**Powered knee assist exoskeleton for rental**

**Who and why**
- Rental desks at hill trails and long public stairways lend it by the half day to walkers with tired or weak knees.
- It helps both knees to straighten on stairs and when rising from a seat. It need not carry body weight.
- It is worn over trousers, fits a new person every few hours and is handled roughly.

**Performance**
- Each knee: 7 N m on every stair step (about a third of the time), 18 N m peak, both knees at once.
- Knee speed: 920 degrees a second unloaded.
- Knee travel: straight to 105 degrees.
- Run time: 5 hours at 15 W average.
- Power off: the wearer can walk on, with under 1 N m of drag per knee.

**Fit**
- Mass with batteries: 2.1 kg.
- Beside the knee: at most 50 mm thick.
- Knees up to 115 mm wide; leg below the knee 330 to 390 mm round; hips 900 to 980 mm round; hip to knee 450 to 530 mm.
- Goes on over shoes; no foot has to pass through a closed ring.

**Safety and environment**
- Outdoor use in rain, IP54.
- Outer surfaces at most 25 K above the air.
- ISO 13482: no single fault may keep the motors powered after an emergency stop. The stop is worked by one hand and bears a 100 N blow.
- Finger gap behind the bent knee joint: 25 mm (ISO 13854).

**Rental service**
- Batteries are changed without tools. A battery dropped from 1 m stays closed.
- A faulty leg is exchanged at the counter without tools.

**Volume and cost**
- 1,000 sets a year.
- Factory cost: at most 900 euros a set.

The designer's answer:

**What a stair asks of the frame**

The worst case is 18 N m at both knees together. A knee is straightened by three forces: forward behind the thigh, backward on the shin, forward behind the calf. I place them 135 mm above the knee and 82 and 206 mm below it.

- Thigh: 18 / 0.135 = 133 N.
- Calf: (18 + 133 × 0.082) / (0.206 − 0.082) = 233 N.
- Shin: 133 + 233 = 367 N (before rounding).

**Decisions**

1. **Hang it from the hips.** A frame down to the ground could carry body weight, but nobody asks for that, and it adds ankle joints and mass. A belt carries the batteries, and a webbing hanger on each side stops the leg units from sliding down. Webbing follows the hip in every direction without a joint.

2. **Three bands per leg.** With only a calf band below the knee, nothing rigid pushes backward, and the frame shifts backward on the leg until soft webbing stops it. So a rigid cuff lies over the shin, and half shells lie behind thigh and calf.

3. **A wide flat motor with one gear stage.** Direct drive needs 18 / 2.8 = 6.4 times the peak torque of the chosen motor, whose active parts weigh 182 g: over 1 kg a knee. A small motor at 50:1 makes the leg hard to swing unpowered, since reflected inertia grows with the ratio squared. I take an outer-rotor motor 88 mm across and a planetary stage inside its stator: sun 18, planets 45, ring 108 teeth, ratio 1 + 108/18 = 7.
   - Lasting: 1.1 × 7 = 7.7 N m. Peak: 2.8 × 7 = 19.6 N m. That leaves 8% for losses at the peak.
   - Tooth force: 2.8 / (3 × 0.0045) = 207 N on teeth of module 0.5, 6.5 mm wide. Sun and planets are case-hardened 16MnCr5, the ring hardened 42CrMo4.

4. **One bearing for the knee.** The leg's forces act about 80 mm inboard of the pod, so they also tilt it: 133 × 0.08 = 10.7 N m. A crossed roller bearing 40 × 51 × 5 is rated at 49 N m and takes radial, axial and tilting load in 5 mm. Two spaced ball bearings would make the pod thicker.

5. **The same pod on both legs.** This is the cost aim's main effect. Motor, gears, housing, cover and driver are needed 2,000 times a year in one version. Only struts, crescent covers, shells, the cuff's shell and back strap, and the straps and tabs round the limbs are handed.

6. **Flat struts of 7075 plate.** Laser cutting needs no die, and a left and a right share one outline, rolled to opposite hands; forgings would need two dies. The forces act inboard, so twist governs. Away from the screw holes:
   - Thigh strut, 24 × 4: 133 N × 78 mm / (0.3 × 24 × 4²) = 90 MPa shear.
   - Shank strut, about 18 × 6 at its waist between cuff and calf: 233 N × 69 mm / (0.267 × 18 × 6²) = 93 MPa shear.
   - Cuff shell, 4 thick, at the window under the dial: at most 367 N × 42 mm / (32 × 4² / 6) = 181 MPa bending, against a yield of about 500.

7. **Stops and fingers.** Travel is 0 to 115 degrees. At 120 the finger gap behind the joint would be 25.4 mm, and half a degree of give in the buffer would use up the 0.4 to spare. A lug on the retainer, wrapped in a TPU buffer, stands between two horns on the shank strut. At 27 mm radius it takes 18 / 0.027 = 667 N. The strut leaves the hub 38 degrees forward, which keeps the space behind the pod open when the knee bends.

8. **Bands that open.** Thigh and calf straps end in a stack 5 mm thick that passes the shells' slots, so the bands open fully. Behind the cuff, a strap hooks anywhere onto a tongue of loop cloth. A lacing dial then draws the tongue tight: hooks for the size, dial for the fit.

9. **Energy on the belt.** Two packs of three 18650 cells sit either side of the back, in series: 21.6 V × 3.5 Ah = 75.6 Wh. One six-cell pack would sit where the control box goes. Both knees at peak draw about 390 W; the string's 0.18 ohm lets it sag to 21.6 − 22 × 0.18 = 17.6 V at 22 A. The main fuse is 30 A, each leg's 15 A. Packs that have lost 1% fall short of the 75 Wh asked, so a charged spare pair of the same packs goes out with each set: 0.35 kg in the walker's bag.

10. **A stop that needs no software.** The mushroom button opens two contacts. Each breaks the gate circuit of one of two transistor pairs in series in the drive rail, so one failed pair cannot keep the motors powered. It stands upright on the belt's right front, with a guard on the body side.

11. **Rain and heat.** An O-ring seals the pod's cover, a lip seal the output and a silicone plug the cable's cores. A sealed pod sheds about 0.028 m² × 12 W/m²K × 20 K = 6.7 W. A stair step at 7 N m and 150 degrees a second takes 37 W and gives 18 W of work; the 19 W lost for a third of the time is 6.3 W. Plastic covers stand proud of the pod's metal and hold the knee off it.

12. **Cables stay off the knee.** One seven-core cable a leg loops at the hip, runs down inside the cloth sleeve and ends on the thigh side of the pod. A plug at the belt lets the leg come off.

**How it is made at 1,000 sets**

- Covers, docks and battery cases: moulded PC-ABS, flame-retardant round cells and main board. Shells: moulded PA6-GF30, with slides for slots and strut blocks.
- Housing, retainer and rotor hub: 6061. Carrier, plate and flange: 7075. All turned and milled, with bearing seats turned.
- Gears: hobbed or broached, hardened, then ground on their seats.
- Struts and cuff shells: laser-cut, rolled at a radius of at least 8 thicknesses, drilled in a jig, painted.
- Webbing is laser-cut; leather, foam and other cloth are die-cut.
- Bought: motors, bearings, cells, protection boards, connectors, leads, dials, buckle, ladder locks, stop switch and screws.

**Assembly and service**

1. Bond and pin the ring gear; fit output bearing, retainer and buffer; slide in the carrier with its planets.
2. Bond in the stator, seat the lead seal, hang the wire ducts, and lower the rotor on a jig. Press on the lower bearing and add the flange.
3. Add lid, driver, key strip and O-ring; snap on the cover.
4. Screw on struts and covers, then shells and cuff; add pads, straps and sleeve.
5. Build the belt, plug all leads into the main board, and close the box.
6. Thread the hangers, plug in the legs, slide in the packs.

To exchange a leg, unplug it and unthread its hanger.

**Check against the brief**

- 7 and 18 N m: motor and gears give 7.7 and 19.6 before losses; to be tested. Held without a pause, heat limits a knee to an estimated 4 N m.
- 920 degrees a second: the rotor turns at 1,073 rpm and needs about 18 V of 21.6; to be tested with nearly empty packs.
- Travel to 105 degrees: met, 115; the last 5 before each stop get no torque.
- 5 hours at 15 W: 75.6 Wh against 75 from the pair on the belt, with no margin for ageing or cold; the spare pair brings it to 2 × 75.6 = 151 Wh when new; to be tested. The spare pair's price counts towards the 900 euros. Stairs without a break take 2 × 37 / 3 = 25 W, which empties a pair in 3 hours.
- Drag under 1 N m: the seal takes about 0.05; motor and gears to be tested.
- 2.1 kg: missed. The parts add up to about 2.4 kg, or 2.05 without packs; with the spare pair the walker carries 2.75. Question to the buyer: will 2.4 kg worn and 2.75 carried do, or is saving 0.3 kg on struts, shells and pods worth a higher price?
- 50 mm thick: met, 31 + 12.5 = 43.5.
- Knee 115 wide: met; 63.5 mm from leg axis to hub cap allows 127.
- Below the knee 330 to 390: about 361 as set, estimated range 300 to 430; to be tried on, over trousers.
- Hips 900 to 980: met; about 897 inside the pad, and the strap lets out 90.
- Hip to knee 450 to 530: met, 440 to 540.
- No closed ring: met; the 5 mm ends of thigh and calf straps pass slots about 7 mm wide, the cuff's back strap peels off its tongue, and the belt unbuckles.
- IP54 and 25 K: to be tested; 20 K estimated.
- Emergency stop: one hand works it, met: a 30 mm mushroom on the belt, pressed down 3.5 mm. Two breaks in series; response and ISO 13482 to be tested. The case sees about 20 MPa at 100 N; the blow on its seam at the belt is to be tested. After a stop the knees are free and give no support, so a walker on a stair can fall. The desks must lend it only to walkers who manage a stair with the power off; before release, the stop is to be tried in mid-step, with the wearer in a fall harness.
- Finger gap 25: estimated 29 at the tightest; to be gauged. Each degree less of bend opens it by about 0.8, so the stop at 115 degrees gives 25.4 + 5 × 0.8 = 29.4, and half a degree of give in the buffer takes only 0.4 of it.
- Battery change without tools: met; the hand that pulls a pack out also lifts its latch. Drop from 1 m: to be tested.
- Rough handling: not shown; pods, dials, latches and hook cloth need drop and wear tests.
- Leg exchange without tools: to be tested. The plug parts by hand. The hanger's keeper is sewn to the loaded strand only; sewn to the spare end, it would keep that from being drawn out of the lock.
- 900 euros: not costed; bought parts, machining, moulds and labour have to be priced before release. The common pod and the struts cut without dies serve it; the handed shells and crescents, with six moulds, and the spare packs work against it.
- Other weak spots: peak pressure on the shin is about 0.15 MPa, and only the struts' flex and the foam make up for a leg that does not match the frame sideways. Both stay open until tried on narrow and wide legs: if the shin hurts, cuff and pad must be made larger; if the frame pulls sideways, the shells need shims at their struts.

design.py (build123d, millimetres) builds the pieces and their assembly, and ends with product, the parts list, where each made piece names the folder of its shop programs. Part 1 of 4:

FILE: design.py
"""Powered knee assist exoskeleton: two knee pods with struts and bands, hung from a battery belt."""
from functools import cache
from math import acos, asin, atan2, cos, degrees, hypot, radians, sin, tan

from build123d import *


# ---- Stance. A leg's frame: origin on the knee axis at the pod's inner face, X outward, Y back, Z up.
LEFT, RIGHT = 1, -1
SIDES = (LEFT, RIGHT)
KNEE_Z = 245  # heights count from the lowest band
KNEE = {LEFT: (187, 6, KNEE_Z), RIGHT: (-175, -22, KNEE_Z)}
TOE_OUT = {LEFT: 16, RIGHT: 21}
LEAN = {LEFT: 7, RIGHT: 5}  # the top of the leg leans inward
FLEXION = 115  # at 120, give in the buffer would use up the finger gap behind the pod
HIP_HEIGHT, HIP_SPLAY = 640, 7  # where the hangers bend, and how far outward the legs swing

# ---- Pod. Its frame: z outward from the housing's face, x up.
POD_R, POD_T, POD_EDGE, DOME_RISE, COVER_WALL, DOME_WALL = 53, 31, 10.5, 2, 1.5, 1.2
KEY_D, KEY_PITCH, KEY_Z = 7.5, 17.5, 14
KEY_SQUEEZE, KEY_WALL, KEY_SKIN, PLUNGER_D = 0.4, 1.1, 0.8, 2.6  # each key is a cup that seals its hole
RIM_R, RIM_H, CATCH_Z = 51.3, 5.7, 3.75  # the housing's rim and its groove for the cover's beads
BEAD_R, BEAD_SPAN, BEAD_ANGLES = 50.9, 9, range(30, 360, 60)  # they catch above the O-ring and never pass it
SEAL_W, COVER_SEAL_Z, COVER_SEAL_R = 1.5, 1.55, 50.75  # O-ring groove for a cord of 1
WALL_R, WALL_IN, WALL_TOP, FLOOR = 49, 47.8, 20.6, 1
WALL_GAPS, WALL_SILL = ((88, 120), (150, 168), (192, 252)), 6.2  # lightening, under the cover
RIM_IN, DECK_SLOT, DECK_SLOT_ANGLES = 49.6, (3, 26, 5.8), (0, 45, 135, 225, 315)  # lightening: the rim's inside in the gaps, and slots under the retainer
POST_R, POST_D, POST_ANGLES, POST_THREAD = 46.8, 4.2, (60, 180, 300), 4.5  # posts for lid and board
RIB_ANGLES, CLOCK_ANGLE, CLOCK_Z = (40, 100, 160, 200, 260, 320), 80, 17.6
HUB_R, PAD_H, PAD_SPAN, CUTTER_R = 32, 5.3, 38, 4.2
FOOT_R, FOOT_ANGLES = 41.5, (-30, -15, 15, 30)  # the thigh strut's four M4
LEAD_R, LEAD_SLOT, RISER_R = 45.8, (3, 15.5), 46.5  # the cable's cores pass the floor here, and all wires rise along the wall
CORES, CORE_D, CORE_PITCH, LEAD_SEAL_H, LEAD_SQUEEZE = 7, 1.4, 2, 4, 0.4
PHASE_ANGLES, THERMISTOR_ANGLE, TAIL_ANGLE = (262, 270, 278), 135, -34
DUCT_R, DUCT_W, DUCT_WALL, DUCT_Z, DUCT_ANGLES = 44.6, 17.2, 0.7, 6, (0, THERMISTOR_ANGLE, PHASE_ANGLES[1])

# ---- Gearing and bearings
MODULE, SUN_TEETH, PLANET_TEETH, BACKLASH = 0.5, 18, 45, 0.04
RING_TEETH = SUN_TEETH + 2 * PLANET_TEETH
PLANET_R, PLANET_ANGLES = MODULE * (SUN_TEETH + PLANET_TEETH) / 2, (0, 120, 240)
GEAR_Z, GEAR_W, PLANET_FACE, PLANET_HUB, END_PLAY = 7, 7, 6.5, 10.2, 0.1
PLANET_HOLE, PLANET_HOLE_R, PLANET_HOLES, PLANET_ROOM = 3.8, 7.3, 9, 12.5
PLANET_BOSS, PLANET_RECESS = 0.7, 10.8  # the hub is longer than its needle bearing, and runs in recesses of carrier and plate
NEEDLE_BEARING_BORE = 4  # shaft diameter, inside the needles
NEEDLE_BEARING_OD = 8  # outside diameter, once pressed in
NEEDLE_BEARING_L = 8  # width
NEEDLE_BEARING_NEEDLE = 1.5  # needle diameter
NEEDLE_BEARING_N = 8  # needles
NEEDLE_BEARING_WALL = 0.5  # cup wall
CAGE = (NEEDLE_BEARING_BORE, NEEDLE_BEARING_OD, NEEDLE_BEARING_L)
RING_D, RING_TIP_D, KEY_PIN_R, KEY_PIN_ANGLES, KEY_HOLE = 58.5, 53.2, 29.9, (90, 270), 2.55
MAIN_BEARING, LOWER_BEARING, UPPER_BEARING = (40, 51, 5), (5, 13, 4), (15, 21, 3.5)  # bore, outside, width
PRESS, BEARING_PRESS, YOKE_PRESS = 0.02, 0.01, 0.1  # interferences
SLIP, BOND = 0.01, 0.04  # play of a clamped bearing ring, and of a bonded seat
PLANET_BORE = CAGE[1] - BEARING_PRESS  # 8 N6, for the drawn cup of an HK0408, which is the needles' race
JOURNAL_D = UPPER_BEARING[0] - 0.03  # bonded: neither heat nor the sun's press fit swells the thin inner ring
NIP = 0.15  # what a clamped bearing ring stands proud of its seat; the ring may be 0.12 narrower
CARRIER_D, CARRIER_SCREW_R, RIB_D = 43.5, 17.5, 48
PLATE_HOLE, PLATE_HOLE_R, PLATE_HOLE_ANGLES = 6.5, 16.2, range(30, 360, 60)
PLATE_Z, PLATE_T, PIN_L, KNEE_MAGNET = GEAR_Z + GEAR_W + 2 * END_PLAY, 4, 15.8, (42, 45, 2)
PLATE_TOP = PLATE_Z + PLATE_T
LOWER_BEARING_Z, UPPER_BEARING_Z = 1.4, PLATE_TOP - UPPER_BEARING[2]
OUTPUT_R, OUTPUT_ANGLES, DOWEL_R, DOWEL_ANGLES, DOWEL_HOLE, PILOT_D = 16, range(30, 360, 60), 10.5, (60, 300), 3.1, 10
FLANGE_D, FLANGE_T, CAP_THREAD = 43.8, 3.5, 6
FLANGE_POCKET, FLANGE_POCKET_R, FLANGE_POCKET_ANGLES = (10, 2.2), 14, (0, 120, 180, 240)
RETAINER_D, RETAINER_BORE, RETAINER_T, RETAINER_SCREW_R = 65, 44.6, 3, 29
SPIGOT_D, SPIGOT_H, LIP_SEAL_Z = 53.2, 0.9, (-2.3, -0.35)
RETAINER_PIN, RETAINER_PIN_DEEP, RETAINER_PIN_ANGLE = (3, 8), 5.2, 180
RETAINER_ANGLES = [22.5 + 45 * k for k in range(8)]
STOP_R, STOP_SPAN, STOP_Z, STOP_ROOT = (24.5, 29.5), 12, -8.3, 0.5  # the lug that ends the knee's travel
BUFFER_WALL, BUFFER_SPAN, BUFFER_GRIP = 1.3, 21.5, 0.1  # and the buffer round it

# ---- Motor and driver
STATOR_BORE, STATOR_D, STATOR_Z, STACK, END_TURNS, SLOTS = 61, 81, 8, 8, 2.2, 36
STATOR_SEAT = STATOR_BORE - BOND
AIR_GAP, YOKE_BORE, ROTOR_D, POLES, MAGNET_Z, MAGNET_L = 0.4, 85.4, 88, 42, 7.5, 9.3
WEB_Z, WEB_T, SKIRT_D, SPLINE_Z, SPLINE_TOP, SPLINE_D, SPLINE_BORE = 18.6, 1.4, 82.4, 14.4, 17.5, 9.4, 8.03
WINDOW_R, WINDOW_SPAN, SPOKES = (14, 38), 46, 6
SENSOR_MAGNET, KNEE_SENSOR_ANGLE = (8, 2.5), 155
LID_T, SPACER_T, THERMAL_T, DRIVER_T, DRIVER_R, EAR_R = 0.8, 0.5, 0.6, 1, 41, 2.5
DRIVER_Z = WALL_TOP + LID_T + SPACER_T
SUPPLY_AT, THERMISTOR_PLUG_R, TAIL_PLUG_R = 32, 34, 36  # sockets on the driver, as radii

# ---- Struts and the grey layer beside the knee
STRUT_T, THIGH_W, SHANK_T, ROLL = 4, 24, 6, 8  # plates are rolled at a radius of 8 thicknesses
LAYER, CAP_R, CAP_WALL, CAP_RIM = 12.5, 33, 1.3, 3.3
CRESCENT_R, CRESCENT_SPAN = (34, 46), (14, 54)  # behind and ahead
CRESCENT_SCREWS, FOOT_EDGE, FOOT_SPAN = (39.5, (0, 44)), (34.5, 48), (38, 52)
THIGH_Y, THIGH_BEND, THIGH_SLOPE = 20, 68, 9
SHANK_X, SHANK_FACE, SHANK_SLOPE = -FLANGE_T - SHANK_T / 2, -FLANGE_T - SHANK_T, 8
SHANK_BENDS = [(SHANK_X, -128), (-24.5, -160)]
HEAD_R, HORN_R, HORN_SPAN = 21, 30.5, 22  # the shank strut's head, and its two horns that meet the stop
SCALLOP_D, SCALLOP_R, SCALLOP_ANGLES = 8.5, 18.5, (0, 60, 240, 300)  # lightening between its screws
NECK_ANGLE, NECK_L, NECK_W = 38, 42, 17  # it leaves the hub forward, so that the bent knee leaves 25 for a finger behind the pod
SHANK_SPINE = [(2, -103, 28), (26, -168, 18), (33, -204, 25), (33, -235, 25)]  # y, z and width: widest where cuff and calf twist it most
CABLE_D, CABLE_Y = 6, 3.5
GUARD_Y, GUARD_W, GUARD_Z, GUARD_WALL = 13, 43, (47.5, 68.5, 85), 1.3  # the strut cover
GUARD_SCREWS, GRIP_Z, GRIP_BITE = (53, 63.5), 60, 0.8

# ---- Bands: centre, the leg's radius, taper, tilt, strap width, the shell's height at the back and its ribs'
THIGH = dict(centre=(-80, 0, 135), r=71, taper=8, tilt=4, width=50, back=34, rib=9.5, slope=THIGH_SLOPE, strut=STRUT_T, on=(-STRUT_T / 2, THIGH_BEND), tab=32, hook=38)
CALF = dict(centre=(-94.5, 4, -206), r=51, taper=4, tilt=11, width=38, back=30, rib=9, slope=SHANK_SLOPE, strut=SHANK_T, on=SHANK_BENDS[-1], tab=40, hook=36)
TAB_TIP = {("thigh", LEFT): 194, ("thigh", RIGHT): 194, ("calf", LEFT): 300, ("calf", RIGHT): 228}  # 0 is outward, 90 back, 270 front
WEBBING, SHELL_T, TAB_T, PAD_T, TAB_CORNER = 1, 3, 1, 4, 16
THREAD_D, SEAM_IN = 0.5, 2.5  # top stitching on the leather, and how far from its edge
BAR, SLOT_W, SHELL_RIM, END_GAP = (2, 7.2), 7.5, 5, 8  # the bar that a strap turns round; its end, 5 thick, passes the slot
BLOCK_Y, BLOCK_W, BLOCK_H, RIB_PITCH, RIB_END, BACK_THINNER = 29, 26, 31, 22, 164, 1  # the shell's seat on its strut
BLOCK_SCREWS, INSERT_L = ((-8, -RIB_PITCH / 2), (-8, RIB_PITCH / 2), (8.5, 0)), 8  # two ahead, where the assist pulls

# ---- Cuff: a rigid shell over the shin, and behind the leg a strap that opens. Its frame: origin on the leg's axis, x outward, y back.
CUFF_R, CUFF_T, CUFF_H, CUFF_PAD = 66.5, 4, 56, 5  # the radius is the shell's outside
CUFF_CENTRE = (SHANK_FACE - CUFF_R, 2, -82)
CUFF_ROUND, CUFF_TIP_H = (250, 314), 39  # between these angles it follows the leg; then it runs flat onto the strut
CUFF_ROOT = [(-8, 28), (0.5, 14), (10, 5), (24, -1.5), (24, -28)]  # its rear edge keeps a finger's width from the thigh at full flexion
CUFF_SCREWS = [(-6, 12), (0.5, -2.5), (7, -19)]  # along the strut's rear edge, where the shin's push lifts the shell
CUFF_WINDOW, CUFF_WEB, CUFF_FORK = (281, 309, 24), 5, 24  # a window under the dial, and a fork for the lace
CUFF_BAR, CUFF_SLOT, CUFF_LOOP_W = 3.5, 3, 19  # the back strap turns round this bar
CUFF_STRAP, CUFF_STRAP_H, CUFF_STRAP_T, CUFF_STRAP_Z = (166, 313), 43, 1.2, -2
BACK_STRAP_END, BACK_STRAP_W, BACK_STRAP_Z, CUFF_HOOK, TONGUE = 128, 36, -5, (90, 126), (62, 207)  # the back strap hooks onto a tongue that the lace draws
SHIN_PAD_END, SHIN_PAD_Z, CUFF_BACK_PAD = 205, 1.5, (70, 167)
DIAL_ANGLE, DIAL_D, DIAL_FACE_D, DIAL_H, COLLAR_H, COLLAR_D = 290, 32, 24, 11, 3, 35
LACE_ANGLE, LACE_PITCH, GUIDE_ANGLE = 266, 16, 203  # the lace dives through the strap, and runs under it to its guide on the tongue

# ---- Sleeve and hanger, along the thigh strut from its bend
SLEEVE, SLEEVE_IN, SLEEVE_T, SLEEVE_Y, SLEEVE_CUT, SLEEVE_EDGE = (-4, 176), (16, 44), 1, 21.5, 19, 8
HANGER_W, LOCK_AT, BAR_D = 25, 156, 3.2
LOCK_LIP, LOCK_BAR, LOCK_EYE = (3.7, 10), (6.2, 0), (2.7, -9)  # the ladder lock's three bars, out from the sleeve and up it
TAIL_SEAM, TAIL_LAP, TAIL_TAB = 38, 6, 17  # the loop that holds the lock: sewn to the sleeve, sewn to itself, and standing off
HANGER_TOP, HANGER_ANGLE, HANGER_SEAM = (-19.5, 425), 108.5, 40  # its seam's middle from the sleeve, and round the hip from the front
HANGER_SPARE, KEEPER_W = 95, 12  # the spare end lets it out by 50, and it takes in as much: belt to knee is 440 to 540

# ---- Belt, docks and control box
BELT_T, BELT_H, BELT_FRONT_H, BELT_PAD, STIFFENER_T = 1, 64, 44, 4, 1.2
BACK_FLAT, BACK_TURN, BACK_R, DOCK_FLAT, SIDE_R, BELT_GAP = 36, 30, 40, 76, 95, 48
BUCKLE_STRAP = 38  # width of the strap
BUCKLE_W = 43.5  # width
BUCKLE_H = 8.5  # thickness
BUCKLE_L = 63  # length, closed
BUCKLE_SOCKET = 41  # length of the socket
BUCKLE_SLOT = 4  # length of a strap slot
BUCKLE_BAR = 4  # width of a strap bar
BUCKLE_WALL = 1.5  # wall over the prongs
BUCKLE_RING = 7.5  # length of the socket's closed mouth
BUCKLE_EYE, BUCKLE_OUT = 6.2, 1.1  # the strap's loop round the socket's bar; the buckle stands off the band
BELT_LAP, BELT_TAIL = 20, 45  # angles round the hip: a strap's seam to the band, and the spare end
CELL_D, CELL_L, CELL_PITCH, CELL_Y = 18.4, 65, 18.8, 17.5
PACK_W, PACK_L, PACK_H, PACK_BASE, PACK_WALL, PACK_FLANGE = 61, 86, 22.3, 2, 1.2, 66
SOCKET, BLADES = (14, 8, 7), (-4.5, -2, 0.5, 4.5)  # the wide gap keys the plug
PLUG_SEAL_T, PLUG_GAP, PACK_RECESS, KEY_LUG = 2.5, 1.65, 0.8, (6, 3.5)  # the lugs don't pass the dock's lips, so the pack can't go in upside down
DOCK_W, DOCK_Y, DOCK_Z, DOCK_T, DOCK_DROP, PACK_Y = 71, (-54, 75), 6.3, 2, 28, -36
DOCK_RAIL = PACK_FLANGE / 2 + 0.3
DOCK_SCREWS = [(x, DOCK_DROP + y) for x in (-24, 24) for y in (-23, 23)]
LIP_Y, LIP_L, LIP_RAMP, PLUG_EAR, PLUG_EAR_Y, PLUG_EAR_T = (-18, 30), 16, (4, 1.2), 13, -9, 3.2
LATCH_W, LATCH_L, HOOK_AT, LATCH_HOOK, LATCH_PLAY, LATCH_SWING = 18, 36, 20, 1.4, 0.3, 5.5  # a tongue on the pack, lifted by the hand that pulls it out
LATCH_ROOT = 40  # the tongue widens toward the pack
BOX_W, BOX_Y, BOX_RIM, BOX_WALL, BOX_DROP = 72, (-50, 46), 19, 1.2, 10
SKIRT_Z, SKIRT_GAP, GASKET_W, GASKET_T, GASKET_GAP = 16.5, 0.3, 3, 1.5, 1
MAIN_W, MAIN_Y, MAIN_Z, MAIN_T = 65, (-24, 42), 5.5, 1.6
BOX_SCREWS = [(x, y) for x in (-28, 28) for y in (2, 34)]
LID_SCREWS, LID_SCREW_Z = [(x, -42) for x in (-18.5, 18.5)], 2.5
LEG_PORT, BATTERY_PORT, PORT_D, PORT_Z, LEG_SOCKET, STOP_CABLE_D = 12.5, 25, 8.5, 10, 8.7, 4
PORTS = (-LEG_PORT, LEG_PORT, -BATTERY_PORT, BATTERY_PORT, 0)  # the last is the emergency stop's
PORT_DRAFT, PORT_FLANGE, PORT_SQUEEZE, BOOT_L = 3, 1.2, 0.1, 10  # the ports are notches: each lead drops in with its plug on, by a flange moulded onto it
BARREL_D, BARREL_L, NOSE_D, NOSE_L, LEG_PLUG_L = 10.5, 16, 7.6, 9, 26  # the legs' sockets and plugs, outside the box
BUZZER_AT, SOUND_D, VENT = (-19, 28), 2.5, (8, 0.3)
LEG_PINS_Y, BATTERY_PINS_Y, STOP_SOCKET = MAIN_Y[0] + 8.9, MAIN_Y[0] + 13.1, (4.5, -5)
PILOT_HOLE, BOSS_D, HEAD_HOLE = 2.4, 6, 7

# ---- Emergency stop, upright on the belt's right front. Its frame: z up from the panel, x outward.
CASE_ANGLE, CASE_OUT, CASE_TOP, CASE_R, CASE_L, CASE_WALL, PANEL_T = 48, 19, 14, 13.5, 28, 1.7, 2
MUSHROOM_D, MUSHROOM_RISE, SWITCH_D, SWITCH_DEEP, SWITCH_TRAVEL = 30, 21, 16, 19.5, 3.5

LOW = (Align.CENTER, Align.CENTER, Align.MIN)
HIGH = (Align.CENTER, Align.CENTER, Align.MAX)


# ---------------------------------------------------------------- sketches and small sums
def polar(r, angle):
    return r * cos(radians(angle)), r * sin(radians(angle))


def spots(r, angles, z=0):
    return [(*polar(r, a), z) for a in angles]


def lathe(*points):
    """A half section through (radius, z) points, to be turned about Z."""
    with BuildSketch(Plane.XZ) as section:
        with BuildLine():
            Polyline(*points, close=True)
        make_face()
    return section.sketch


def sector(r0, r1, a0, a1, corner=0):
    with BuildSketch() as shape:
        with BuildLine():
            CenterArc((0, 0), r0, a0, a1 - a0)
            CenterArc((0, 0), r1, a0, a1 - a0)
            for a in (a0, a1):
                Line(polar(r0, a), polar(r1, a))
        make_face()
        if corner:
            fillet(shape.vertices(), corner)
    return shape.sketch


def drafted(w, y0, y1, corner, z0, z1, draft=1.5, x=0):
    """Two rounded rectangles to loft between; the second is smaller by the draft."""
    less = abs(z1 - z0) * tan(radians(draft))
    with BuildSketch() as first:
        RectangleRounded(w, y1 - y0, corner)
    with BuildSketch() as second:
        RectangleRounded(w - 2 * less, y1 - y0 - 2 * less, corner - less)
    return [Pos(x, (y0 + y1) / 2, z0) * first.sketch, Pos(x, (y0 + y1) / 2, z1) * second.sketch]


@cache
def gear(teeth, tip_r, root_r, thinner):
    """Involute teeth of 20 degrees, the first on +x."""
    pitch_r = MODULE * teeth / 2
    base_r = pitch_r * cos(radians(20))
    involute = lambda r: degrees((t := max((r / base_r) ** 2 - 1, 0) ** 0.5) - atan2(t, 1))
    half = lambda r: 90 / teeth - degrees(thinner / 2 / pitch_r) + involute(pitch_r) - involute(r)
    start_r = max(root_r, base_r)
    flank = (start_r, (start_r + tip_r) / 2, tip_r)
    edges = []
    for k in range(teeth):
        a = 360 * k / teeth
        for way in (-1, 1):
            edges.append(Edge.make_three_point_arc(*(polar(r, a + way * half(r)) for r in flank)))
            if start_r > root_r:
                edges.append(Edge.make_line(polar(root_r, a + way * half(root_r)), polar(start_r, a + way * half(root_r))))
        edges.append(Edge.make_three_point_arc(*(polar(tip_r, a + way * half(tip_r)) for way in (-1, 0, 1))))
        edges.append(Edge.make_three_point_arc(polar(root_r, a + half(root_r)), polar(root_r, a + 180 / teeth), polar(root_r, a + 360 / teeth - half(root_r))))
    face = Face(Wire.combine(edges)[0])
    return face if face.normal_at().Z > 0 else -face


def spur(teeth):
    return gear(teeth, MODULE * (teeth / 2 + 1), MODULE * (teeth / 2 - 1.25), BACKLASH)


def ring_teeth():
    return gear(RING_TEETH, MODULE * (RING_TEETH / 2 + 1.25), RING_TIP_D / 2, -2 * BACKLASH)


def spline():
    """The hub is centred and pressed on the ground tips of the sun's teeth."""
    return gear(SUN_TEETH, (SPLINE_D - PRESS) / 2, SPLINE_BORE / 2, 0)


def walk(start, heading, moves, thick):
    """Stations (point, heading) along a strip's middle. A move is a length, or (angle, inner radius) turning left."""
    stations = [(Vector(start), heading)]
    for move in moves:
        point, way = stations[-1]
        if isinstance(move, tuple):
            r = (move[1] + thick / 2) * (1 if move[0] > 0 else -1)
            stations.append((point + Vector(polar(r, way + 90)) - Vector(polar(r, way + move[0] + 90)), way + move[0]))
        else:
            stations.append((point + Vector(polar(move, way)), way))
    return stations


def through(points, radius, thick):
    """Start, heading and moves of a strip whose straights meet at these points."""
    ways = [degrees(atan2(b[1] - a[1], b[0] - a[0])) for a, b in zip(points, points[1:])]
    turns = [(b - a + 180) % 360 - 180 for a, b in zip(ways, ways[1:])]
    setback = [0, *((radius + thick / 2) * tan(radians(abs(t) / 2)) for t in turns), 0]
    moves = []
    for k, (a, b) in enumerate(zip(points, points[1:])):
        moves += [hypot(b[0] - a[0], b[1] - a[1]) - setback[k] - setback[k + 1], *[(t, radius) for t in turns[k:k + 1]]]
    return tuple(points[0]), ways[0], moves


def closing(gap, thick):
    """Moves that bring a strap's end down across the gap of its loop, to be sewn to itself."""
    return [(-30, 3), 2 * (gap - 0.1) - 4 * (3 + thick / 2) * (1 - cos(radians(30))), (30, 3)]


def ribbon(start, heading, moves, thick):
    """The edge view of a bent strip."""
    stations = walk(start, heading, moves, thick)
    beside = lambda station, way: station[0] + Vector(polar(way * thick / 2, station[1] + 90))
    edges = [Edge.make_line(beside(s, -1), beside(s, 1)) for s in (stations[0], stations[-1])]
    for a, b, move in zip(stations, stations[1:], moves):
        for way in (-1, 1):
            if isinstance(move, tuple):
                edges.append(Edge.make_three_point_arc(beside(a, way), beside(walk(*a, [(move[0] / 2, move[1])], thick)[1], way), beside(b, way)))
            else:
                edges.append(Edge.make_line(beside(a, way), beside(b, way)))
    return Face(Wire.combine(edges)[0])


def on_cone(r, taper, along, out):
    """Radius and height of a point that lies along the cone's slope from its middle, and out from its skin."""
    return r + along * sin(radians(taper)) + out * cos(radians(taper)), along * cos(radians(taper)) - out * sin(radians(taper))


def wrap(r, taper, height, inner, outer, a0, a1, corners=(0, 0)):
    """A strip lying round a limb from angle a0 to a1, with its corners rounded at either end."""
    with BuildPart() as strip:
        revolve(Rot(0, 0, a0) * lathe(*(on_cone(r, taper, h * height / 2, o) for h, o in ((-1, inner), (-1, outer), (1, outer), (1, inner)))), Axis.Z, a1 - a0)
        for a, way, corner in zip((a0, a1), (1, -1), corners):
            for up in (-1, 1) if corner else ():
                radius, z = on_cone(r, taper, up * (height / 2 - corner), outer)
                with BuildSketch(Plane(Pos(*polar(radius, a + way * degrees(asin(corner / radius))), z) * Rot(0, 0, a) * Rot(0, taper, 0) * Plane.YZ.location)):
                    with Locations((-way * corner, up * corner)):
                        Rectangle(2 * corner, 2 * corner)
                    Circle(corner + 0.05, mode=Mode.SUBTRACT)
                extrude(amount=outer - inner + corner / 2, both=True, mode=Mode.SUBTRACT)
    return strip.part


def roots(piece, z):
    """The edges where ribs and bosses stand on the floor at this height."""
    floor = piece.faces().filter_by(Plane.XY).filter_by(lambda f: abs(f.center().Z - z) < 0.01).sort_by(SortBy.AREA)[-1]
    return [edge for wire in floor.inner_wires() for edge in wire.edges()]


def handed(part, side):
    with BuildPart() as piece:
        add(part)
        if side == RIGHT:
            mirror(about=Plane.YZ, mode=Mode.REPLACE)
    return piece.part


# ---------------------------------------------------------------- the pod's structure
def motor_room(with_pad):
    with BuildSketch() as room:
        Circle(WALL_IN)
        with Locations(*spots(POST_R, POST_ANGLES)):
            Circle(POST_D / 2, mode=Mode.SUBTRACT)
        fillet(room.vertices().filter_by(lambda v: abs(hypot(v.X, v.Y) - WALL_IN) < 0.01 and abs(v.Y) > 1), CUTTER_R)
        Circle(HUB_R, mode=Mode.SUBTRACT)
        if with_pad:
            add(sector(HUB_R, WALL_IN, PAD_SPAN, 360 - PAD_SPAN, CUTTER_R), mode=Mode.INTERSECT)
    return room.sketch


def housing_section():
    bore, recess, seat, top = (MAIN_BEARING[1] + SLIP) / 2, SPIGOT_D / 2 + 0.1, MAIN_BEARING[2] - NIP, GEAR_Z + GEAR_W
    inside = [(WALL_IN - 4, WALL_TOP), (WALL_IN - 4, top), (RING_D / 2 + 0.3, top), (RING_D / 2, top - 0.5), (RING_D / 2, GEAR_Z), (RIB_D / 2, GEAR_Z),
              (RIB_D / 2, seat), (bore, seat), (bore, SPIGOT_H + 0.6), (bore + 0.3, SPIGOT_H + 0.3), (recess, SPIGOT_H + 0.3), (recess, 0)]
    groove = lambda z: [(RIM_R, z - SEAL_W / 2), (COVER_SEAL_R, z - SEAL_W / 2), (COVER_SEAL_R, z + SEAL_W / 2), (RIM_R, z + SEAL_W / 2)]
    outside = [(RIM_R - 0.2, 0), (RIM_R, 0.2), *groove(COVER_SEAL_Z), *groove(CATCH_Z), (RIM_R, RIM_H - 0.9), (RIM_R - 0.9 * tan(radians(25)), RIM_H), (WALL_R, RIM_H), (WALL_R, WALL_TOP)]
    return inside + outside


def wall_gap(ends):
    return sector(WALL_IN - 3.4, WALL_R + 3.4, *ends, 3.2)


def rim_relief(ends):
    return sector(RIM_IN - 2 * CUTTER_R - 1, RIM_IN, ends[0] + 1, ends[1] - 1, CUTTER_R)


def deck_slot(angle):
    """The ends of a slot between two of the retainer's screws."""
    return spots(RETAINER_SCREW_R + 0.5, (angle - DECK_SLOT[1] / 2, angle + DECK_SLOT[1] / 2))


def make_housing():
    with BuildPart() as housing:
        revolve(lathe(*housing_section()), Axis.Z)
        extrude(Pos(0, 0, PAD_H) * motor_room(False), WALL_TOP, mode=Mode.SUBTRACT)
        extrude(Pos(0, 0, FLOOR) * motor_room(True), PAD_H, mode=Mode.SUBTRACT)
        r, top = STATOR_SEAT / 2, GEAR_Z + GEAR_W
        revolve(lathe((r, STATOR_Z), (HUB_R + 1, STATOR_Z), (HUB_R + 1, top), (r - 0.4, top), (r, top - 0.4)), Axis.Z, mode=Mode.SUBTRACT)
        for ends in WALL_GAPS:
            extrude(Pos(0, 0, WALL_SILL) * wall_gap(ends), WALL_TOP, mode=Mode.SUBTRACT)
            extrude(Pos(0, 0, FLOOR) * rim_relief(ends), WALL_SILL, mode=Mode.SUBTRACT)
        with BuildSketch():
            for angle in DECK_SLOT_ANGLES:
                SlotArc(Edge.make_line(*deck_slot(angle)), DECK_SLOT[0])
        extrude(amount=DECK_SLOT[2], mode=Mode.SUBTRACT)
        with Locations(Rot(0, 0, CLOCK_ANGLE) * Pos(WALL_IN, 0, CLOCK_Z)):  # notch that clocks the cover
            Box(6, 2, 5, align=LOW, mode=Mode.SUBTRACT)
        with Locations(*spots(POST_R, POST_ANGLES, WALL_TOP)):
            Cylinder(1, POST_THREAD, align=HIGH, mode=Mode.SUBTRACT)
        with Locations(*spots(FOOT_R, FOOT_ANGLES)):
            Cylinder(2, PAD_H, align=LOW, mode=Mode.SUBTRACT)
        with Locations(*spots(RETAINER_SCREW_R, RETAINER_ANGLES)):
            Cylinder(1.25, 4.2, align=LOW, mode=Mode.SUBTRACT)
        with Locations(polar(RETAINER_SCREW_R, RETAINER_PIN_ANGLE)):
            Cylinder((RETAINER_PIN[0] - PRESS) / 2, RETAINER_PIN_DEEP, align=LOW, mode=Mode.SUBTRACT)
        with Locations(*spots(KEY_PIN_R, KEY_PIN_ANGLES)):  # two pins, each keys ring gear, hub and stator
            Cylinder(KEY_HOLE / 2, GEAR_Z + GEAR_W, align=LOW, mode=Mode.SUBTRACT)
        with BuildSketch():
            with Locations((LEAD_R, 0)):
                SlotOverall(LEAD_SLOT[1], LEAD_SLOT[0], rotation=90)
        extrude(amount=PAD_H, mode=Mode.SUBTRACT)
    return housing.part


def make_lead_seal():
    """As moulded: the slot squeezes it onto the cable's cores."""
    lead_in = 1.2
    with BuildPart() as seal:
        with BuildSketch():
            SlotOverall(LEAD_SLOT[1] + LEAD_SQUEEZE, LEAD_SLOT[0] + LEAD_SQUEEZE, rotation=90)
        extrude(amount=LEAD_SEAL_H - lead_in)
        extrude(seal.faces().sort_by(Axis.Z)[-1], lead_in, taper=14)
        with GridLocations(0, CORE_PITCH, 1, CORES):
            Hole((CORE_D - 0.1) / 2)
    return seal.part


def duct_room(inset, past=0):
    """The wire duct's outside, or a surface inset from it; it opens toward +x."""
    with BuildPart() as room:
        loft([Plane.YZ * s for s in drafted(DUCT_W - 2 * inset, DUCT_Z - past, WALL_TOP + LID_T - 0.2 + past, 0.3, WALL_R + past, DUCT_R - 2)])
        Cylinder(DUCT_R + inset, 3 * WALL_TOP, mode=Mode.SUBTRACT)
    return room.part


def make_wire_duct():
    """It keeps the wires off the rotor, and hangs by two ears on the housing's wall."""
    with BuildPart() as duct:
        add(duct_room(0))
        add(duct_room(DUCT_WALL, 1), mode=Mode.SUBTRACT)
        revolve(lathe((WALL_IN, 0), (WALL_R + 2, 0), (WALL_R + 2, POD_T), (WALL_R - 0.2, POD_T), (WALL_R - 0.2, WALL_TOP), (WALL_IN, WALL_TOP)), Axis.Z, mode=Mode.SUBTRACT)
    return duct.part


def cover_section(inset, z0):
    """The pod's skin, or a surface inset from it, from z0 up: a drafted side, a round edge and a shallow dome."""
    top = POD_T - inset * DOME_WALL / COVER_WALL
    with BuildSketch(Plane.XZ) as section:
        with BuildLine():
            corner = (POD_R - inset - (top - DOME_RISE - 1) * tan(radians(1)), top - DOME_RISE - 1)
            Polyline((0, top), (0, z0), (POD_R - inset - z0 * tan(radians(1)), z0), corner)
            TangentArc((0, top), corner, tangent=(1, 0))
        make_face()
        fillet(section.vertices().sort_by_distance(corner)[0], POD_EDGE - inset)
    return section.sketch


def key_pins(d, r, inset):
    """A pin at each key, from this radius out to a surface inset from the pod's skin."""
    with BuildPart() as pins:
        with BuildSketch(Plane.YZ.offset(POD_R - 14)):
            with Locations(*[(k * KEY_PITCH, KEY_Z) for k in (-1, 0, 1)]):
                Circle(d / 2)
        extrude(amount=20)
        revolve(lathe((r, 0), (POD_R - inset, 0), (POD_R - inset - POD_T * tan(radians(1)), POD_T), (r, POD_T)), Axis.Z, mode=Mode.INTERSECT)
    return pins.part


def make_pod_cover():
    inner, catch = POD_R - COVER_WALL, CATCH_Z + SEAL_W / 2
    with BuildPart() as ribs:
        for angle, z0, r in [*((a, RIM_H, WALL_R + 0.6) for a in RIB_ANGLES), (CLOCK_ANGLE, CLOCK_Z + 0.3, WALL_IN)]:  # ribs stand on the housing's rim
            loft([Rot(0, 0, angle) * s for s in drafted(8, -0.45, 0.45, 0.3, z0, POD_T, -0.6, x=r + 4)])
        revolve(cover_section(COVER_WALL / 2, 0), Axis.Z, mode=Mode.INTERSECT)
    with BuildPart() as cover:
        revolve(cover_section(0, 0), Axis.Z)
        fillet(cover.edges().sort_by(Axis.Z)[0], 0.9)
        revolve(cover_section(COVER_WALL, -1), Axis.Z, mode=Mode.SUBTRACT)
        revolve(lathe((inner - 0.1, 0), (inner + 0.25, 0), (inner - 0.1, 0.8)), Axis.Z, mode=Mode.SUBTRACT)  # lead-in for the O-ring
        for angle in BEAD_ANGLES:  # a lead-in of 30 degrees below, a catch of 60 above
            revolve(Rot(0, 0, angle - BEAD_SPAN / 2) * lathe((inner, catch - 1.45), (BEAD_R, catch - 0.45), (BEAD_R, catch - 0.3), (inner, catch + 0.05)), Axis.Z, BEAD_SPAN)
        add(ribs.part)
        add(key_pins(KEY_D, WALL_R, -1), mode=Mode.SUBTRACT)
    return cover.part


def keypad_web():
    skin = lambda z: POD_R - COVER_WALL - z * tan(radians(1))
    low, high = KEY_Z - 5.5, KEY_Z + 4.6
    return Rot(0, 0, -27) * lathe((skin(low) - KEY_SKIN, low), (skin(low), low), (skin(high), high), (skin(high) - KEY_SKIN, high))


def make_keypad():
    """Translucent under a dark coat, which is etched off the signs, so that the strip's lights show through them."""
    with BuildPart() as signs:  # plus, power and minus stand up to be felt
        with BuildSketch(Plane.YZ.offset(POD_R - 10)):
            with Locations((0, KEY_Z)):
                Circle(2.9)
                Circle(2.1, mode=Mode.SUBTRACT)
            with Locations((KEY_PITCH, KEY_Z), (-KEY_PITCH, KEY_Z)):
                Rectangle(4.6, 0.8)
            with Locations((KEY_PITCH, KEY_Z)):
                Rectangle(0.8, 4.6)
        extrude(amount=15)
        revolve(lathe((POD_R - 0.6, 0), (POD_R + 0.1, 0), (POD_R + 0.1, POD_T), (POD_R - 0.6, POD_T)), Axis.Z, mode=Mode.INTERSECT)
    with BuildPart() as keypad:
        revolve(keypad_web(), Axis.Z, 54)
        add(key_pins(KEY_D + KEY_SQUEEZE, POD_R - COVER_WALL - 0.6, 0))
        add(key_pins(KEY_D + KEY_SQUEEZE - 2 * KEY_WALL, WALL_R, KEY_SKIN), mode=Mode.SUBTRACT)
        add([key_pins(PLUNGER_D, WALL_R + 0.85, KEY_SKIN / 2), signs.part])
    return keypad.part


def stop_lug(less=0):
    return sector(STOP_R[0] + less, STOP_R[1] - less, -STOP_SPAN, STOP_SPAN, 1)


def make_retainer():
    """It is centred on the output bearing and clocked by a dowel; sealant closes the gap under it."""
    with BuildPart() as retainer:
        revolve(lathe(*retainer_section()), Axis.Z)
        extrude(Pos(0, 0, STOP_Z) * stop_lug(), -STOP_Z - RETAINER_T)
        fillet([e for e in roots(retainer, -RETAINER_T) if not e.is_closed], STOP_ROOT)
        with Locations(*[Pos(p) * Rot(180, 0, 0) for p in spots(RETAINER_SCREW_R, RETAINER_ANGLES, -RETAINER_T)]):
            CounterSinkHole(1.45, 2.8, counter_sink_angle=90)
        with Locations(polar(RETAINER_SCREW_R, RETAINER_PIN_ANGLE)):
            Hole(DOWEL_HOLE / 2)
    return retainer.part


def retainer_section():
    bore, outside, seal, pilot, spigot = RETAINER_BORE / 2, RETAINER_D / 2, RIB_D / 2, (MAIN_BEARING[1] + 2 * SLIP) / 2, SPIGOT_D / 2
    return [(bore + 0.3, -RETAINER_T), (outside - 0.3, -RETAINER_T), (outside, 0.3 - RETAINER_T), (outside, -NIP), (spigot, -NIP), (spigot, SPIGOT_H - 0.3), (spigot - 0.3, SPIGOT_H),
            (pilot + 0.3, SPIGOT_H), (pilot, SPIGOT_H - 0.3), (pilot, -NIP), (seal + 0.3, -NIP), (seal, -NIP - 0.3), (seal, LIP_SEAL_Z[0]), (bore, LIP_SEAL_Z[0]), (bore, 0.3 - RETAINER_T)]


def make_stop_buffer():
    """As moulded: it is stretched over the lug, and the shank strut meets its thick ends."""
    with BuildPart() as buffer:
        extrude(Pos(0, 0, -RETAINER_T) * sector(STOP_R[0] - BUFFER_WALL, STOP_R[1] + BUFFER_WALL, -BUFFER_SPAN, BUFFER_SPAN, 1.5), STOP_Z + RETAINER_T)
        extrude(Pos(0, 0, -RETAINER_T) * stop_lug(BUFFER_GRIP), STOP_Z, mode=Mode.SUBTRACT)
        chamfer(roots(buffer, -RETAINER_T), STOP_ROOT)
    return buffer.part


def make_output_seal():
    """As moulded: its heel is squeezed into the retainer, and its greased lip wipes the flange with about 8 N, or 0.05 N m."""
    (low, high), heel, root, lip = LIP_SEAL_Z, RIB_D / 2 + 0.15, RIB_D / 2 - 0.85, FLANGE_D / 2 - 0.15
    with BuildPart() as seal:
        revolve(lathe((root, low), (heel - 0.25, low), (heel, low + 0.4), (heel, high), (lip + 0.85, high), (lip, high - 1.05), (lip + 0.7, high - 1.6), (root, high - 0.8)), Axis.Z)
    return seal.part


def make_motor_lid():
    with BuildPart() as lid:
        with BuildSketch():
            Circle(WALL_R)
            Circle(7, mode=Mode.SUBTRACT)  # the encoder looks through
            with Locations(*[Rot(0, 0, a) * Pos(POST_R + 3, 0) for a in POST_ANGLES]):
                SlotCenterToCenter(6, 2.4, mode=Mode.SUBTRACT)
            with Locations(Rot(0, 0, CLOCK_ANGLE) * Pos(WALL_R, 0)):
                SlotCenterToCenter(2, 2.4, mode=Mode.SUBTRACT)
            with Locations(*[Rot(0, 0, a) * Pos(DUCT_R + 4, 0) for a in DUCT_ANGLES]):  # notches that hold the wire ducts
                RectangleRounded(10.4, DUCT_W + 0.4, 0.5, mode=Mode.SUBTRACT)
            for a in (35, 95, KNEE_SENSOR_ANGLE):  # lightening, away from the power stage; the knee's sensor looks through the last
                add(sector(11, 40, a - 26, a + 26, 3.5), mode=Mode.SUBTRACT)
        extrude(amount=LID_T)
    return lid.part


def make_thermal_pad():
    """As cut: the board squeezes it down to the spacers."""
    with BuildPart() as pad:
        extrude(sector(12, DRIVER_R - 1, 205, 335, 3), THERMAL_T)
    return pad.part


def make_driver_board():
    with BuildPart() as board:
        with BuildSketch() as outline:
            Circle(DRIVER_R)
            with Locations(*[Rot(0, 0, a) * Pos(POST_R - 5, 0) for a in POST_ANGLES]):
                SlotCenterToCenter(10, 2 * EAR_R)
            add(sector(DRIVER_R - 6, WALL_R - 0.3, PHASE_ANGLES[0] - 5, PHASE_ANGLES[-1] + 5, 1.5))  # tongue for the phase leads
            fillet(outline.vertices().filter_by(lambda v: abs(hypot(v.X, v.Y) - DRIVER_R) < 0.01 and abs(v.Y) > 1), 1)
            with Locations(*spots(POST_R, POST_ANGLES)):
                Circle(1.1, mode=Mode.SUBTRACT)
        extrude(amount=DRIVER_T)
    return board.part


# ---------------------------------------------------------------- gearing and rotor
def ring_section():
    r, top = (RING_D - BOND) / 2, GEAR_Z + GEAR_W
    return [(RING_TIP_D / 2, GEAR_Z), (r - 0.4, GEAR_Z), (r, GEAR_Z + 0.4), (r, top), (RING_TIP_D / 2, top)]


def make_ring_gear():
    with BuildPart() as ring:
        revolve(lathe(*ring_section()), Axis.Z)
        extrude(Pos(0, 0, GEAR_Z) * ring_teeth(), GEAR_W, mode=Mode.SUBTRACT)
        with Locations(*spots(KEY_PIN_R, KEY_PIN_ANGLES, GEAR_Z)):
            Cylinder(KEY_HOLE / 2, GEAR_W, align=LOW, mode=Mode.SUBTRACT)
    return ring.part


def sun_section():
    journal, tip, seat = (LOWER_BEARING[0] + BEARING_PRESS / 2) / 2, MODULE * (SUN_TEETH / 2 + 1), LOWER_BEARING_Z + LOWER_BEARING[2]
    return [(0, LOWER_BEARING_Z), (journal - 0.3, LOWER_BEARING_Z), (journal, LOWER_BEARING_Z + 0.3), (journal, seat), (3.5, seat), (3.5, GEAR_Z + END_PLAY),
            (tip, GEAR_Z + END_PLAY), (tip, SPLINE_Z), (SPLINE_D / 2, SPLINE_Z), (SPLINE_D / 2, SPLINE_TOP - 0.3), (SPLINE_D / 2 - 0.3, SPLINE_TOP), (0, SPLINE_TOP)]


def make_sun_gear():
    with BuildPart() as sun:  # the teeth run on into the rotor hub as its spline
        extrude(spur(SUN_TEETH), SPLINE_TOP)
        revolve(lathe(*[(r + 0.02 * (r > 4.9), z) for r, z in sun_section()]), Axis.Z, mode=Mode.INTERSECT)
    return sun.part


def make_planet_gear():
    with BuildPart() as planet:
        extrude(Pos(0, 0, (GEAR_W - PLANET_FACE) / 2) * spur(PLANET_TEETH), PLANET_FACE)
        with Locations((0, 0, GEAR_W / 2)):
            Cylinder(PLANET_HUB / 2, GEAR_W + 2 * PLANET_BOSS)
        Hole(PLANET_BORE / 2)
        chamfer(planet.edges().filter_by(GeomType.CIRCLE).filter_by(lambda e: abs(e.radius - PLANET_BORE / 2) < 0.01).sort_by(Axis.Z)[-1], 0.3)
        with PolarLocations(PLANET_HOLE_R, PLANET_HOLES):
            Hole(PLANET_HOLE / 2)
    return planet.part


def carrier_section():
    seat, journal, bore = LOWER_BEARING_Z + LOWER_BEARING[2] + END_PLAY, (MAIN_BEARING[0] - SLIP) / 2, (LOWER_BEARING[1] + BOND / 2) / 2
    return [(bore + 0.3, 0), (journal - 0.3, 0), (journal, 0.3), (journal, MAIN_BEARING[2] - NIP), (CARRIER_D / 2, MAIN_BEARING[2] - NIP), (CARRIER_D / 2, PLATE_Z),
            (bore - 1, PLATE_Z), (bore - 1, seat), (bore, seat), (bore, 0.3)]


def make_carrier():
    with BuildPart() as carrier:
        revolve(lathe(*carrier_section()), Axis.Z)
        with BuildSketch(Plane.XY.offset(GEAR_Z)):  # three posts are left between the planets
            Circle(CARRIER_SCREW_R - 3.5)
            with Locations(*spots(PLANET_R, PLANET_ANGLES)):
                Circle(PLANET_ROOM)
        extrude(amount=PLATE_Z, mode=Mode.SUBTRACT)
        with Locations(*spots(PLANET_R, PLANET_ANGLES)):
            Hole((CAGE[0] - PRESS) / 2)
        with Locations(*spots(PLANET_R, PLANET_ANGLES, GEAR_Z)):
            Hole(PLANET_RECESS / 2, PLANET_BOSS)
        with Locations(*spots(DOWEL_R, DOWEL_ANGLES)):
            Hole((3 + PRESS) / 2)
        with Locations(*spots(OUTPUT_R, OUTPUT_ANGLES)):
            Hole(1.5)
        with Locations(*spots(CARRIER_SCREW_R, [a + 60 for a in PLANET_ANGLES], PLATE_Z)):
            Cylinder(1.25, 5.5, align=HIGH, mode=Mode.SUBTRACT)
    return carrier.part


def plate_section():
    bore, step, ledge = (UPPER_BEARING[1] + BOND / 2) / 2, (KNEE_MAGNET[0] - BOND) / 2, PLATE_TOP - KNEE_MAGNET[2]
    return [(bore - 0.8, PLATE_Z), (CARRIER_D / 2, PLATE_Z), (CARRIER_D / 2, ledge), (step, ledge), (step, PLATE_TOP - 0.3), (step - 0.3, PLATE_TOP), (bore + 0.3, PLATE_TOP),
            (bore, PLATE_TOP - 0.3), (bore, UPPER_BEARING_Z), (bore - 0.8, UPPER_BEARING_Z)]

def make_carrier_plate():
    with BuildPart() as plate:
        revolve(lathe(*plate_section()), Axis.Z)
        with Locations(*spots(PLANET_R, PLANET_ANGLES, PLATE_Z)):
            Hole((CAGE[0] + PRESS) / 2)
            Cylinder(PLANET_RECESS / 2, PLANET_BOSS, align=LOW, mode=Mode.SUBTRACT)
        with Locations(*spots(PLATE_HOLE_R, PLATE_HOLE_ANGLES, PLATE_Z)):  # lightening; grease goes in here
            Hole(PLATE_HOLE / 2)
        with Locations(*spots(CARRIER_SCREW_R, [a + 60 for a in PLANET_ANGLES], PLATE_TOP)):
            CounterSinkHole(1.45, 2.8, counter_sink_angle=90)
    return plate.part


def flange_section():
    r, spigot, pilot, end = FLANGE_D / 2, LOWER_BEARING[1] / 2 - 0.005, PILOT_D / 2 - 0.015, SHANK_FACE
    return [(0, end), (pilot - 0.4, end), (pilot, end + 0.4), (pilot, -FLANGE_T), (r - 0.3, -FLANGE_T), (r, 0.3 - FLANGE_T), (r, -NIP - 0.9), (r - 0.4, -NIP), (spigot, -NIP),
            (spigot, LOWER_BEARING_Z - 0.6), (spigot - 0.3, LOWER_BEARING_Z - 0.3), (0, LOWER_BEARING_Z - 0.3)]


def make_output_flange():
    with BuildPart() as flange:
        revolve(lathe(*flange_section()), Axis.Z)
        with Locations(*spots(OUTPUT_R, OUTPUT_ANGLES)):
            Hole(1.7)
        with Locations(*spots(DOWEL_R, DOWEL_ANGLES)):
            Hole((3 - PRESS) / 2)
        with Locations(*spots(FLANGE_POCKET_R, FLANGE_POCKET_ANGLES, -NIP)):  # lightening
            Hole(FLANGE_POCKET[0] / 2, FLANGE_POCKET[1])
        with Locations((0, 0, SHANK_FACE)):  # blind, to keep water from the gears
            Cylinder(1.5, CAP_THREAD, align=LOW, mode=Mode.SUBTRACT)
    return flange.part


def rotor_hub_section():
    """One bore runs through: the sun's spline below, the encoder's magnet above."""
    r, journal, top = (YOKE_BORE + YOKE_PRESS) / 2, JOURNAL_D / 2, WEB_Z + WEB_T
    return [(SPLINE_BORE / 2, SPLINE_Z), (journal - 0.3, SPLINE_Z), (journal, SPLINE_Z + 0.3), (journal, PLATE_TOP), (journal + 0.8, PLATE_TOP), (journal + 0.8, WEB_Z), (SKIRT_D / 2, WEB_Z),
            (SKIRT_D / 2, MAGNET_Z + MAGNET_L), (r - 0.3, MAGNET_Z + MAGNET_L), (r, MAGNET_Z + MAGNET_L + 0.5), (r, top), (SPLINE_BORE / 2, top)]


def rotor_window():
    return sector(*WINDOW_R, -WINDOW_SPAN / 2, WINDOW_SPAN / 2, 3.5)


def make_rotor_hub():
    with BuildPart() as hub:
        revolve(lathe(*rotor_hub_section()), Axis.Z)
        extrude(Pos(0, 0, SPLINE_Z) * spline(), WEB_Z + WEB_T - SPLINE_Z, mode=Mode.SUBTRACT)
        for k in range(SPOKES):
            extrude(Pos(0, 0, WEB_Z) * Rot(0, 0, 360 * k / SPOKES) * rotor_window(), WEB_T, mode=Mode.SUBTRACT)
    return hub.part


def make_stator():
    with BuildPart() as stack:
        with BuildSketch():
            Circle(STATOR_D / 2)
            Circle(STATOR_D / 2 - 1, mode=Mode.SUBTRACT)
            with PolarLocations(STATOR_D / 2, SLOTS, 180 / SLOTS):
                Rectangle(4, 1.4, mode=Mode.SUBTRACT)
            with PolarLocations((STATOR_D + STATOR_BORE) / 4, SLOTS):
                Rectangle((STATOR_D - STATOR_BORE) / 2 - 1, 2.4)
            Circle(STATOR_BORE / 2 + 2.3)
            Circle(STATOR_BORE / 2, mode=Mode.SUBTRACT)
            with Locations(*spots(KEY_PIN_R, KEY_PIN_ANGLES)):
                Circle(KEY_HOLE / 2, mode=Mode.SUBTRACT)
        extrude(amount=STACK)
    return stack.part


def make_windings():
    r0, r1 = STATOR_BORE / 2 + 2.5, STATOR_D / 2 - 1.3
    with BuildPart() as coil:
        with BuildSketch(Plane.YZ.offset(r0)):
            with Locations((0, STACK / 2)):
                RectangleRounded(5.4, STACK + 2 * END_TURNS, 2)
                Rectangle(2.4, STACK, mode=Mode.SUBTRACT)
        extrude(amount=r1 - r0)
    with BuildPart() as windings:
        with PolarLocations(0, SLOTS):
            add(coil.part)
        revolve(lathe((r0 - 0.5, -1.4), (r0 + 0.8, -1.4), (r0 + 0.8, -0.5), (r0 - 0.5, -0.5)), Axis.Z)  # the wires from coil to coil
    return windings.part


def make_rotor():
    with BuildPart() as rotor:
        revolve(lathe((YOKE_BORE / 2, MAGNET_Z), (ROTOR_D / 2, MAGNET_Z), (ROTOR_D / 2, WEB_Z + WEB_T), (YOKE_BORE / 2, WEB_Z + WEB_T)), Axis.Z)
        with BuildSketch(Plane.XY.offset(MAGNET_Z)):
            for k in range(POLES):
                add(sector(STATOR_D / 2 + AIR_GAP, YOKE_BORE / 2 + 0.5, (k + 0.1) * 360 / POLES, (k + 0.9) * 360 / POLES))
        extrude(amount=MAGNET_L)
    return rotor.part


# ---------------------------------------------------------------- struts and their covers
def seat_of(band):
    """Where a shell's block meets its strut: out along the strut's normal from the band's centre, and up along the strut."""
    slope, (x, _, z) = radians(band["slope"]), band["centre"]
    return (band["on"][0] - x) * cos(slope) - (band["on"][1] - z) * sin(slope) - band["strut"] / 2, band["r"] * sin(radians(band["slope"] - band["tilt"]))


def seat_plane(band):
    """The strut's inner face at the block's middle: x back, y up, z outward."""
    out, up = seat_of(band)
    return Plane(Pos(band["centre"]) * Rot(0, band["slope"], 0) * Pos(out, BLOCK_Y, up) * Plane.YZ.location)


def strut_path(band):
    end = seat_plane(band).from_local_coords((0, 30 if band is THIGH else -30, band["strut"] / 2))
    points = [(-STRUT_T / 2, 30), band["on"]] if band is THIGH else [(SHANK_X, CAP_R), *SHANK_BENDS]
    return *through([*points, (end.X, end.Z)], ROLL * band["strut"], band["strut"]), band["strut"]


def pod_plane(a):
    """The pod's x and y in a left leg's frame, a from the housing's face."""
    return Plane((a, 0, 0), x_dir=(0, 0, 1), z_dir=(1, 0, 0))


@cache
def thigh_strut():
    front = THIGH_Y - BLOCK_Y - THIGH_W / 2
    with BuildPart() as strut:
        extrude(Plane.XZ * ribbon(*strut_path(THIGH)), 60, both=True)
        with BuildSketch(seat_plane(THIGH)) as side:  # it widens backward under the shell's block
            Polygon((front, -200), (front + THIGH_W, -200), (front + THIGH_W, -30), (BLOCK_W / 2, -BLOCK_H / 2), (BLOCK_W / 2, BLOCK_H / 2 + 3), (front, BLOCK_H / 2 + 3), align=None)
            fillet(side.vertices().filter_by_position(Axis.Y, -100, 100), 8)
        extrude(amount=60, both=True, mode=Mode.INTERSECT)
        with BuildSketch(pod_plane(-STRUT_T)):
            add(sector(*FOOT_EDGE, -FOOT_SPAN[0], FOOT_SPAN[1], 3))
            with Locations((GRIP_Z, -(CABLE_Y + 3))):  # tab that backs the cable's grip
                RectangleRounded(6, 14, 2)
        extrude(amount=STRUT_T)
        with BuildSketch(pod_plane(-STRUT_T)):
            Circle(FOOT_EDGE[0])
            Polygon((0, 0), polar(60, -FOOT_SPAN[0] - 0.01), (polar(60, -FOOT_SPAN[0])[0], -60), (0, -60), align=None)
            with Locations((LEAD_R + 2.5, 0)):
                RectangleRounded(8, LEAD_SLOT[1] - 0.5, 1.5)
            with Locations(*[(x, -GUARD_Y) for x in GUARD_SCREWS], *spots(*CRESCENT_SCREWS)):
                Circle(1.5)
        extrude(amount=STRUT_T, mode=Mode.SUBTRACT)
        with Locations(pod_plane(-STRUT_T).location):
            with Locations(*[Pos(p) * Rot(180, 0, 0) for p in spots(FOOT_R, FOOT_ANGLES)]):
                CounterSinkHole(2.25, 4.48, STRUT_T, 90)
        with BuildSketch(seat_plane(THIGH)):
            with Locations(*BLOCK_SCREWS):
                Circle(2.25)
        extrude(amount=STRUT_T, mode=Mode.SUBTRACT)
    return strut.part


def cuff_screws():
    """In the pod's frame."""
    return [(CUFF_CENTRE[2] + z, -CUFF_CENTRE[1] - y) for y, z in CUFF_SCREWS]


def shank_outline():
    """Seen from the side, in the pod's frame."""
    spine = [Vector(0, 0), Vector(polar(NECK_L, 180 - NECK_ANGLE)), *(Vector(z, -y) for y, z, _ in SHANK_SPINE)]
    ways = [(b - a).normalized() for a, b in zip(spine, spine[1:])]
    mitres = [(a + b).rotate(Axis.Z, 90) / (1 + a.dot(b)) for a, b in zip([ways[0], *ways], [*ways, ways[-1]])]
    rear, front = ([p + mitre * way * w / 2 for p, mitre, w in zip(spine, mitres, (NECK_W, NECK_W, *(w for *_, w in SHANK_SPINE)))] for way in (1, -1))
    with BuildSketch() as outline:
        Polygon(*front, *rear[::-1], align=None)
        for corners, radius in ((rear[1:2], 10), (front[1:2], 10 + NECK_W), (rear[2:-1] + front[2:-1], 60), (rear[-1:], 15), (front[-1:], 5)):
            fillet([outline.vertices().sort_by_distance(p)[0] for p in corners], radius)
        Circle(HEAD_R)
        fillet(outline.vertices().filter_by(lambda v: abs(hypot(v.X, v.Y) - HEAD_R) < 0.01 and v.X < 0), 4)
        for angle in (BUFFER_SPAN, -FLEXION - BUFFER_SPAN - HORN_SPAN):  # the stop's way lies between them, from straight to bent
            add(sector(OUTPUT_R, HORN_R, angle, angle + HORN_SPAN, 1.5))
        fillet([outline.vertices().sort_by_distance(polar(HEAD_R, a))[0] for a in (BUFFER_SPAN, BUFFER_SPAN + HORN_SPAN, -FLEXION - BUFFER_SPAN, -FLEXION - BUFFER_SPAN - HORN_SPAN)], 1.5)
        with Locations(*spots(SCALLOP_R, SCALLOP_ANGLES)):
            Circle(SCALLOP_D / 2, mode=Mode.SUBTRACT)
    return outline.sketch


@cache
def shank_strut():
    with BuildPart() as bar:
        extrude(Plane.XZ * ribbon(*strut_path(CALF)), 60, both=True)
        extrude(pod_plane(0) * shank_outline(), 60, both=True, mode=Mode.INTERSECT)
    with BuildPart() as strut:
        thicken(bar.faces().filter_by(lambda f: f.normal_at().X > 0.6), -SHANK_T)  # its edges are square to the plate
        with Locations(pod_plane(SHANK_FACE).location):
            with Locations(*[Pos(p) * Rot(180, 0, 0) for p in spots(OUTPUT_R, OUTPUT_ANGLES)]):
                CounterSinkHole(1.7, 3.36, SHANK_T, 90)
        with BuildSketch(pod_plane(SHANK_FACE)):
            Circle(PILOT_D / 2)
            with Locations(*spots(DOWEL_R, DOWEL_ANGLES)):
                Circle(DOWEL_HOLE / 2)
            with Locations(*cuff_screws()):
                Circle(2)
        extrude(amount=SHANK_T, mode=Mode.SUBTRACT)
        with BuildSketch(seat_plane(CALF)):
            with Locations(*BLOCK_SCREWS):
                Circle(2.25)
        extrude(amount=SHANK_T, mode=Mode.SUBTRACT)
    return strut.part


def make_left_thigh_strut():
    return handed(thigh_strut(), LEFT)


def make_right_thigh_strut():
    return handed(thigh_strut(), RIGHT)


def make_left_shank_strut():
    return handed(shank_strut(), LEFT)


def make_right_shank_strut():
    return handed(shank_strut(), RIGHT)


def crescent_body(inset):
    """The crescent's outside, or a surface inset from it."""
    with BuildPart() as body:
        with BuildSketch(Plane.XY.offset(-STRUT_T)):
            add(sector(*CRESCENT_R, -CRESCENT_SPAN[0], CRESCENT_SPAN[1], 3))
            if inset:
                offset(amount=-inset)
        extrude(amount=STRUT_T - LAYER + inset, taper=1.5)
        fillet(body.faces().sort_by(Axis.Z)[0].edges(), 2 - inset)
    return body.part


def core_notch():
    """The cable's cores come in here."""
    with BuildSketch(Plane.YZ.offset(CRESCENT_R[1] - 2)) as notch:
        with Locations((0, -STRUT_T)):
            Trapezoid(LEAD_SLOT[1] - 0.5, 5, 85, rotation=180, align=(Align.CENTER, Align.MIN))
    return notch.sketch


def crescent_wells(r, top):
    return [Pos(p) * Solid.make_cone(r + 0.1, r, LAYER + top) for p in spots(*CRESCENT_SCREWS, -LAYER)]


def crescent(side):
    """The grey cover over the thigh strut's foot."""
    with BuildPart() as cover:
        add(crescent_body(0))
        add(crescent_body(CAP_WALL), mode=Mode.SUBTRACT)
        add([boss & crescent_body(CAP_WALL / 2) for boss in crescent_wells(3.1 + CAP_WALL, -STRUT_T)])
        add(crescent_wells(3.1, -STRUT_T - 2), mode=Mode.SUBTRACT)
        with Locations(*spots(*CRESCENT_SCREWS)):
            Hole(1.7, LAYER)
        extrude(core_notch(), 4, dir=(1, 0, 0), mode=Mode.SUBTRACT)
        if side == RIGHT:
            mirror(about=Plane.XZ, mode=Mode.REPLACE)
    return cover.part


def make_left_crescent():
    return crescent(LEFT)


def make_right_crescent():
    return crescent(RIGHT)


def cap_notch():
    """The shank strut leaves here, and turns the cap."""
    floor = SHANK_FACE - 0.3
    with BuildSketch(Plane.YZ.offset(-20)) as notch:
        Polygon((-NECK_W / 2 - 0.5, floor), (NECK_W / 2 + 0.5, floor), (NECK_W / 2 + 1, 0), (-NECK_W / 2 - 1, 0), align=None)
    return notch.sketch
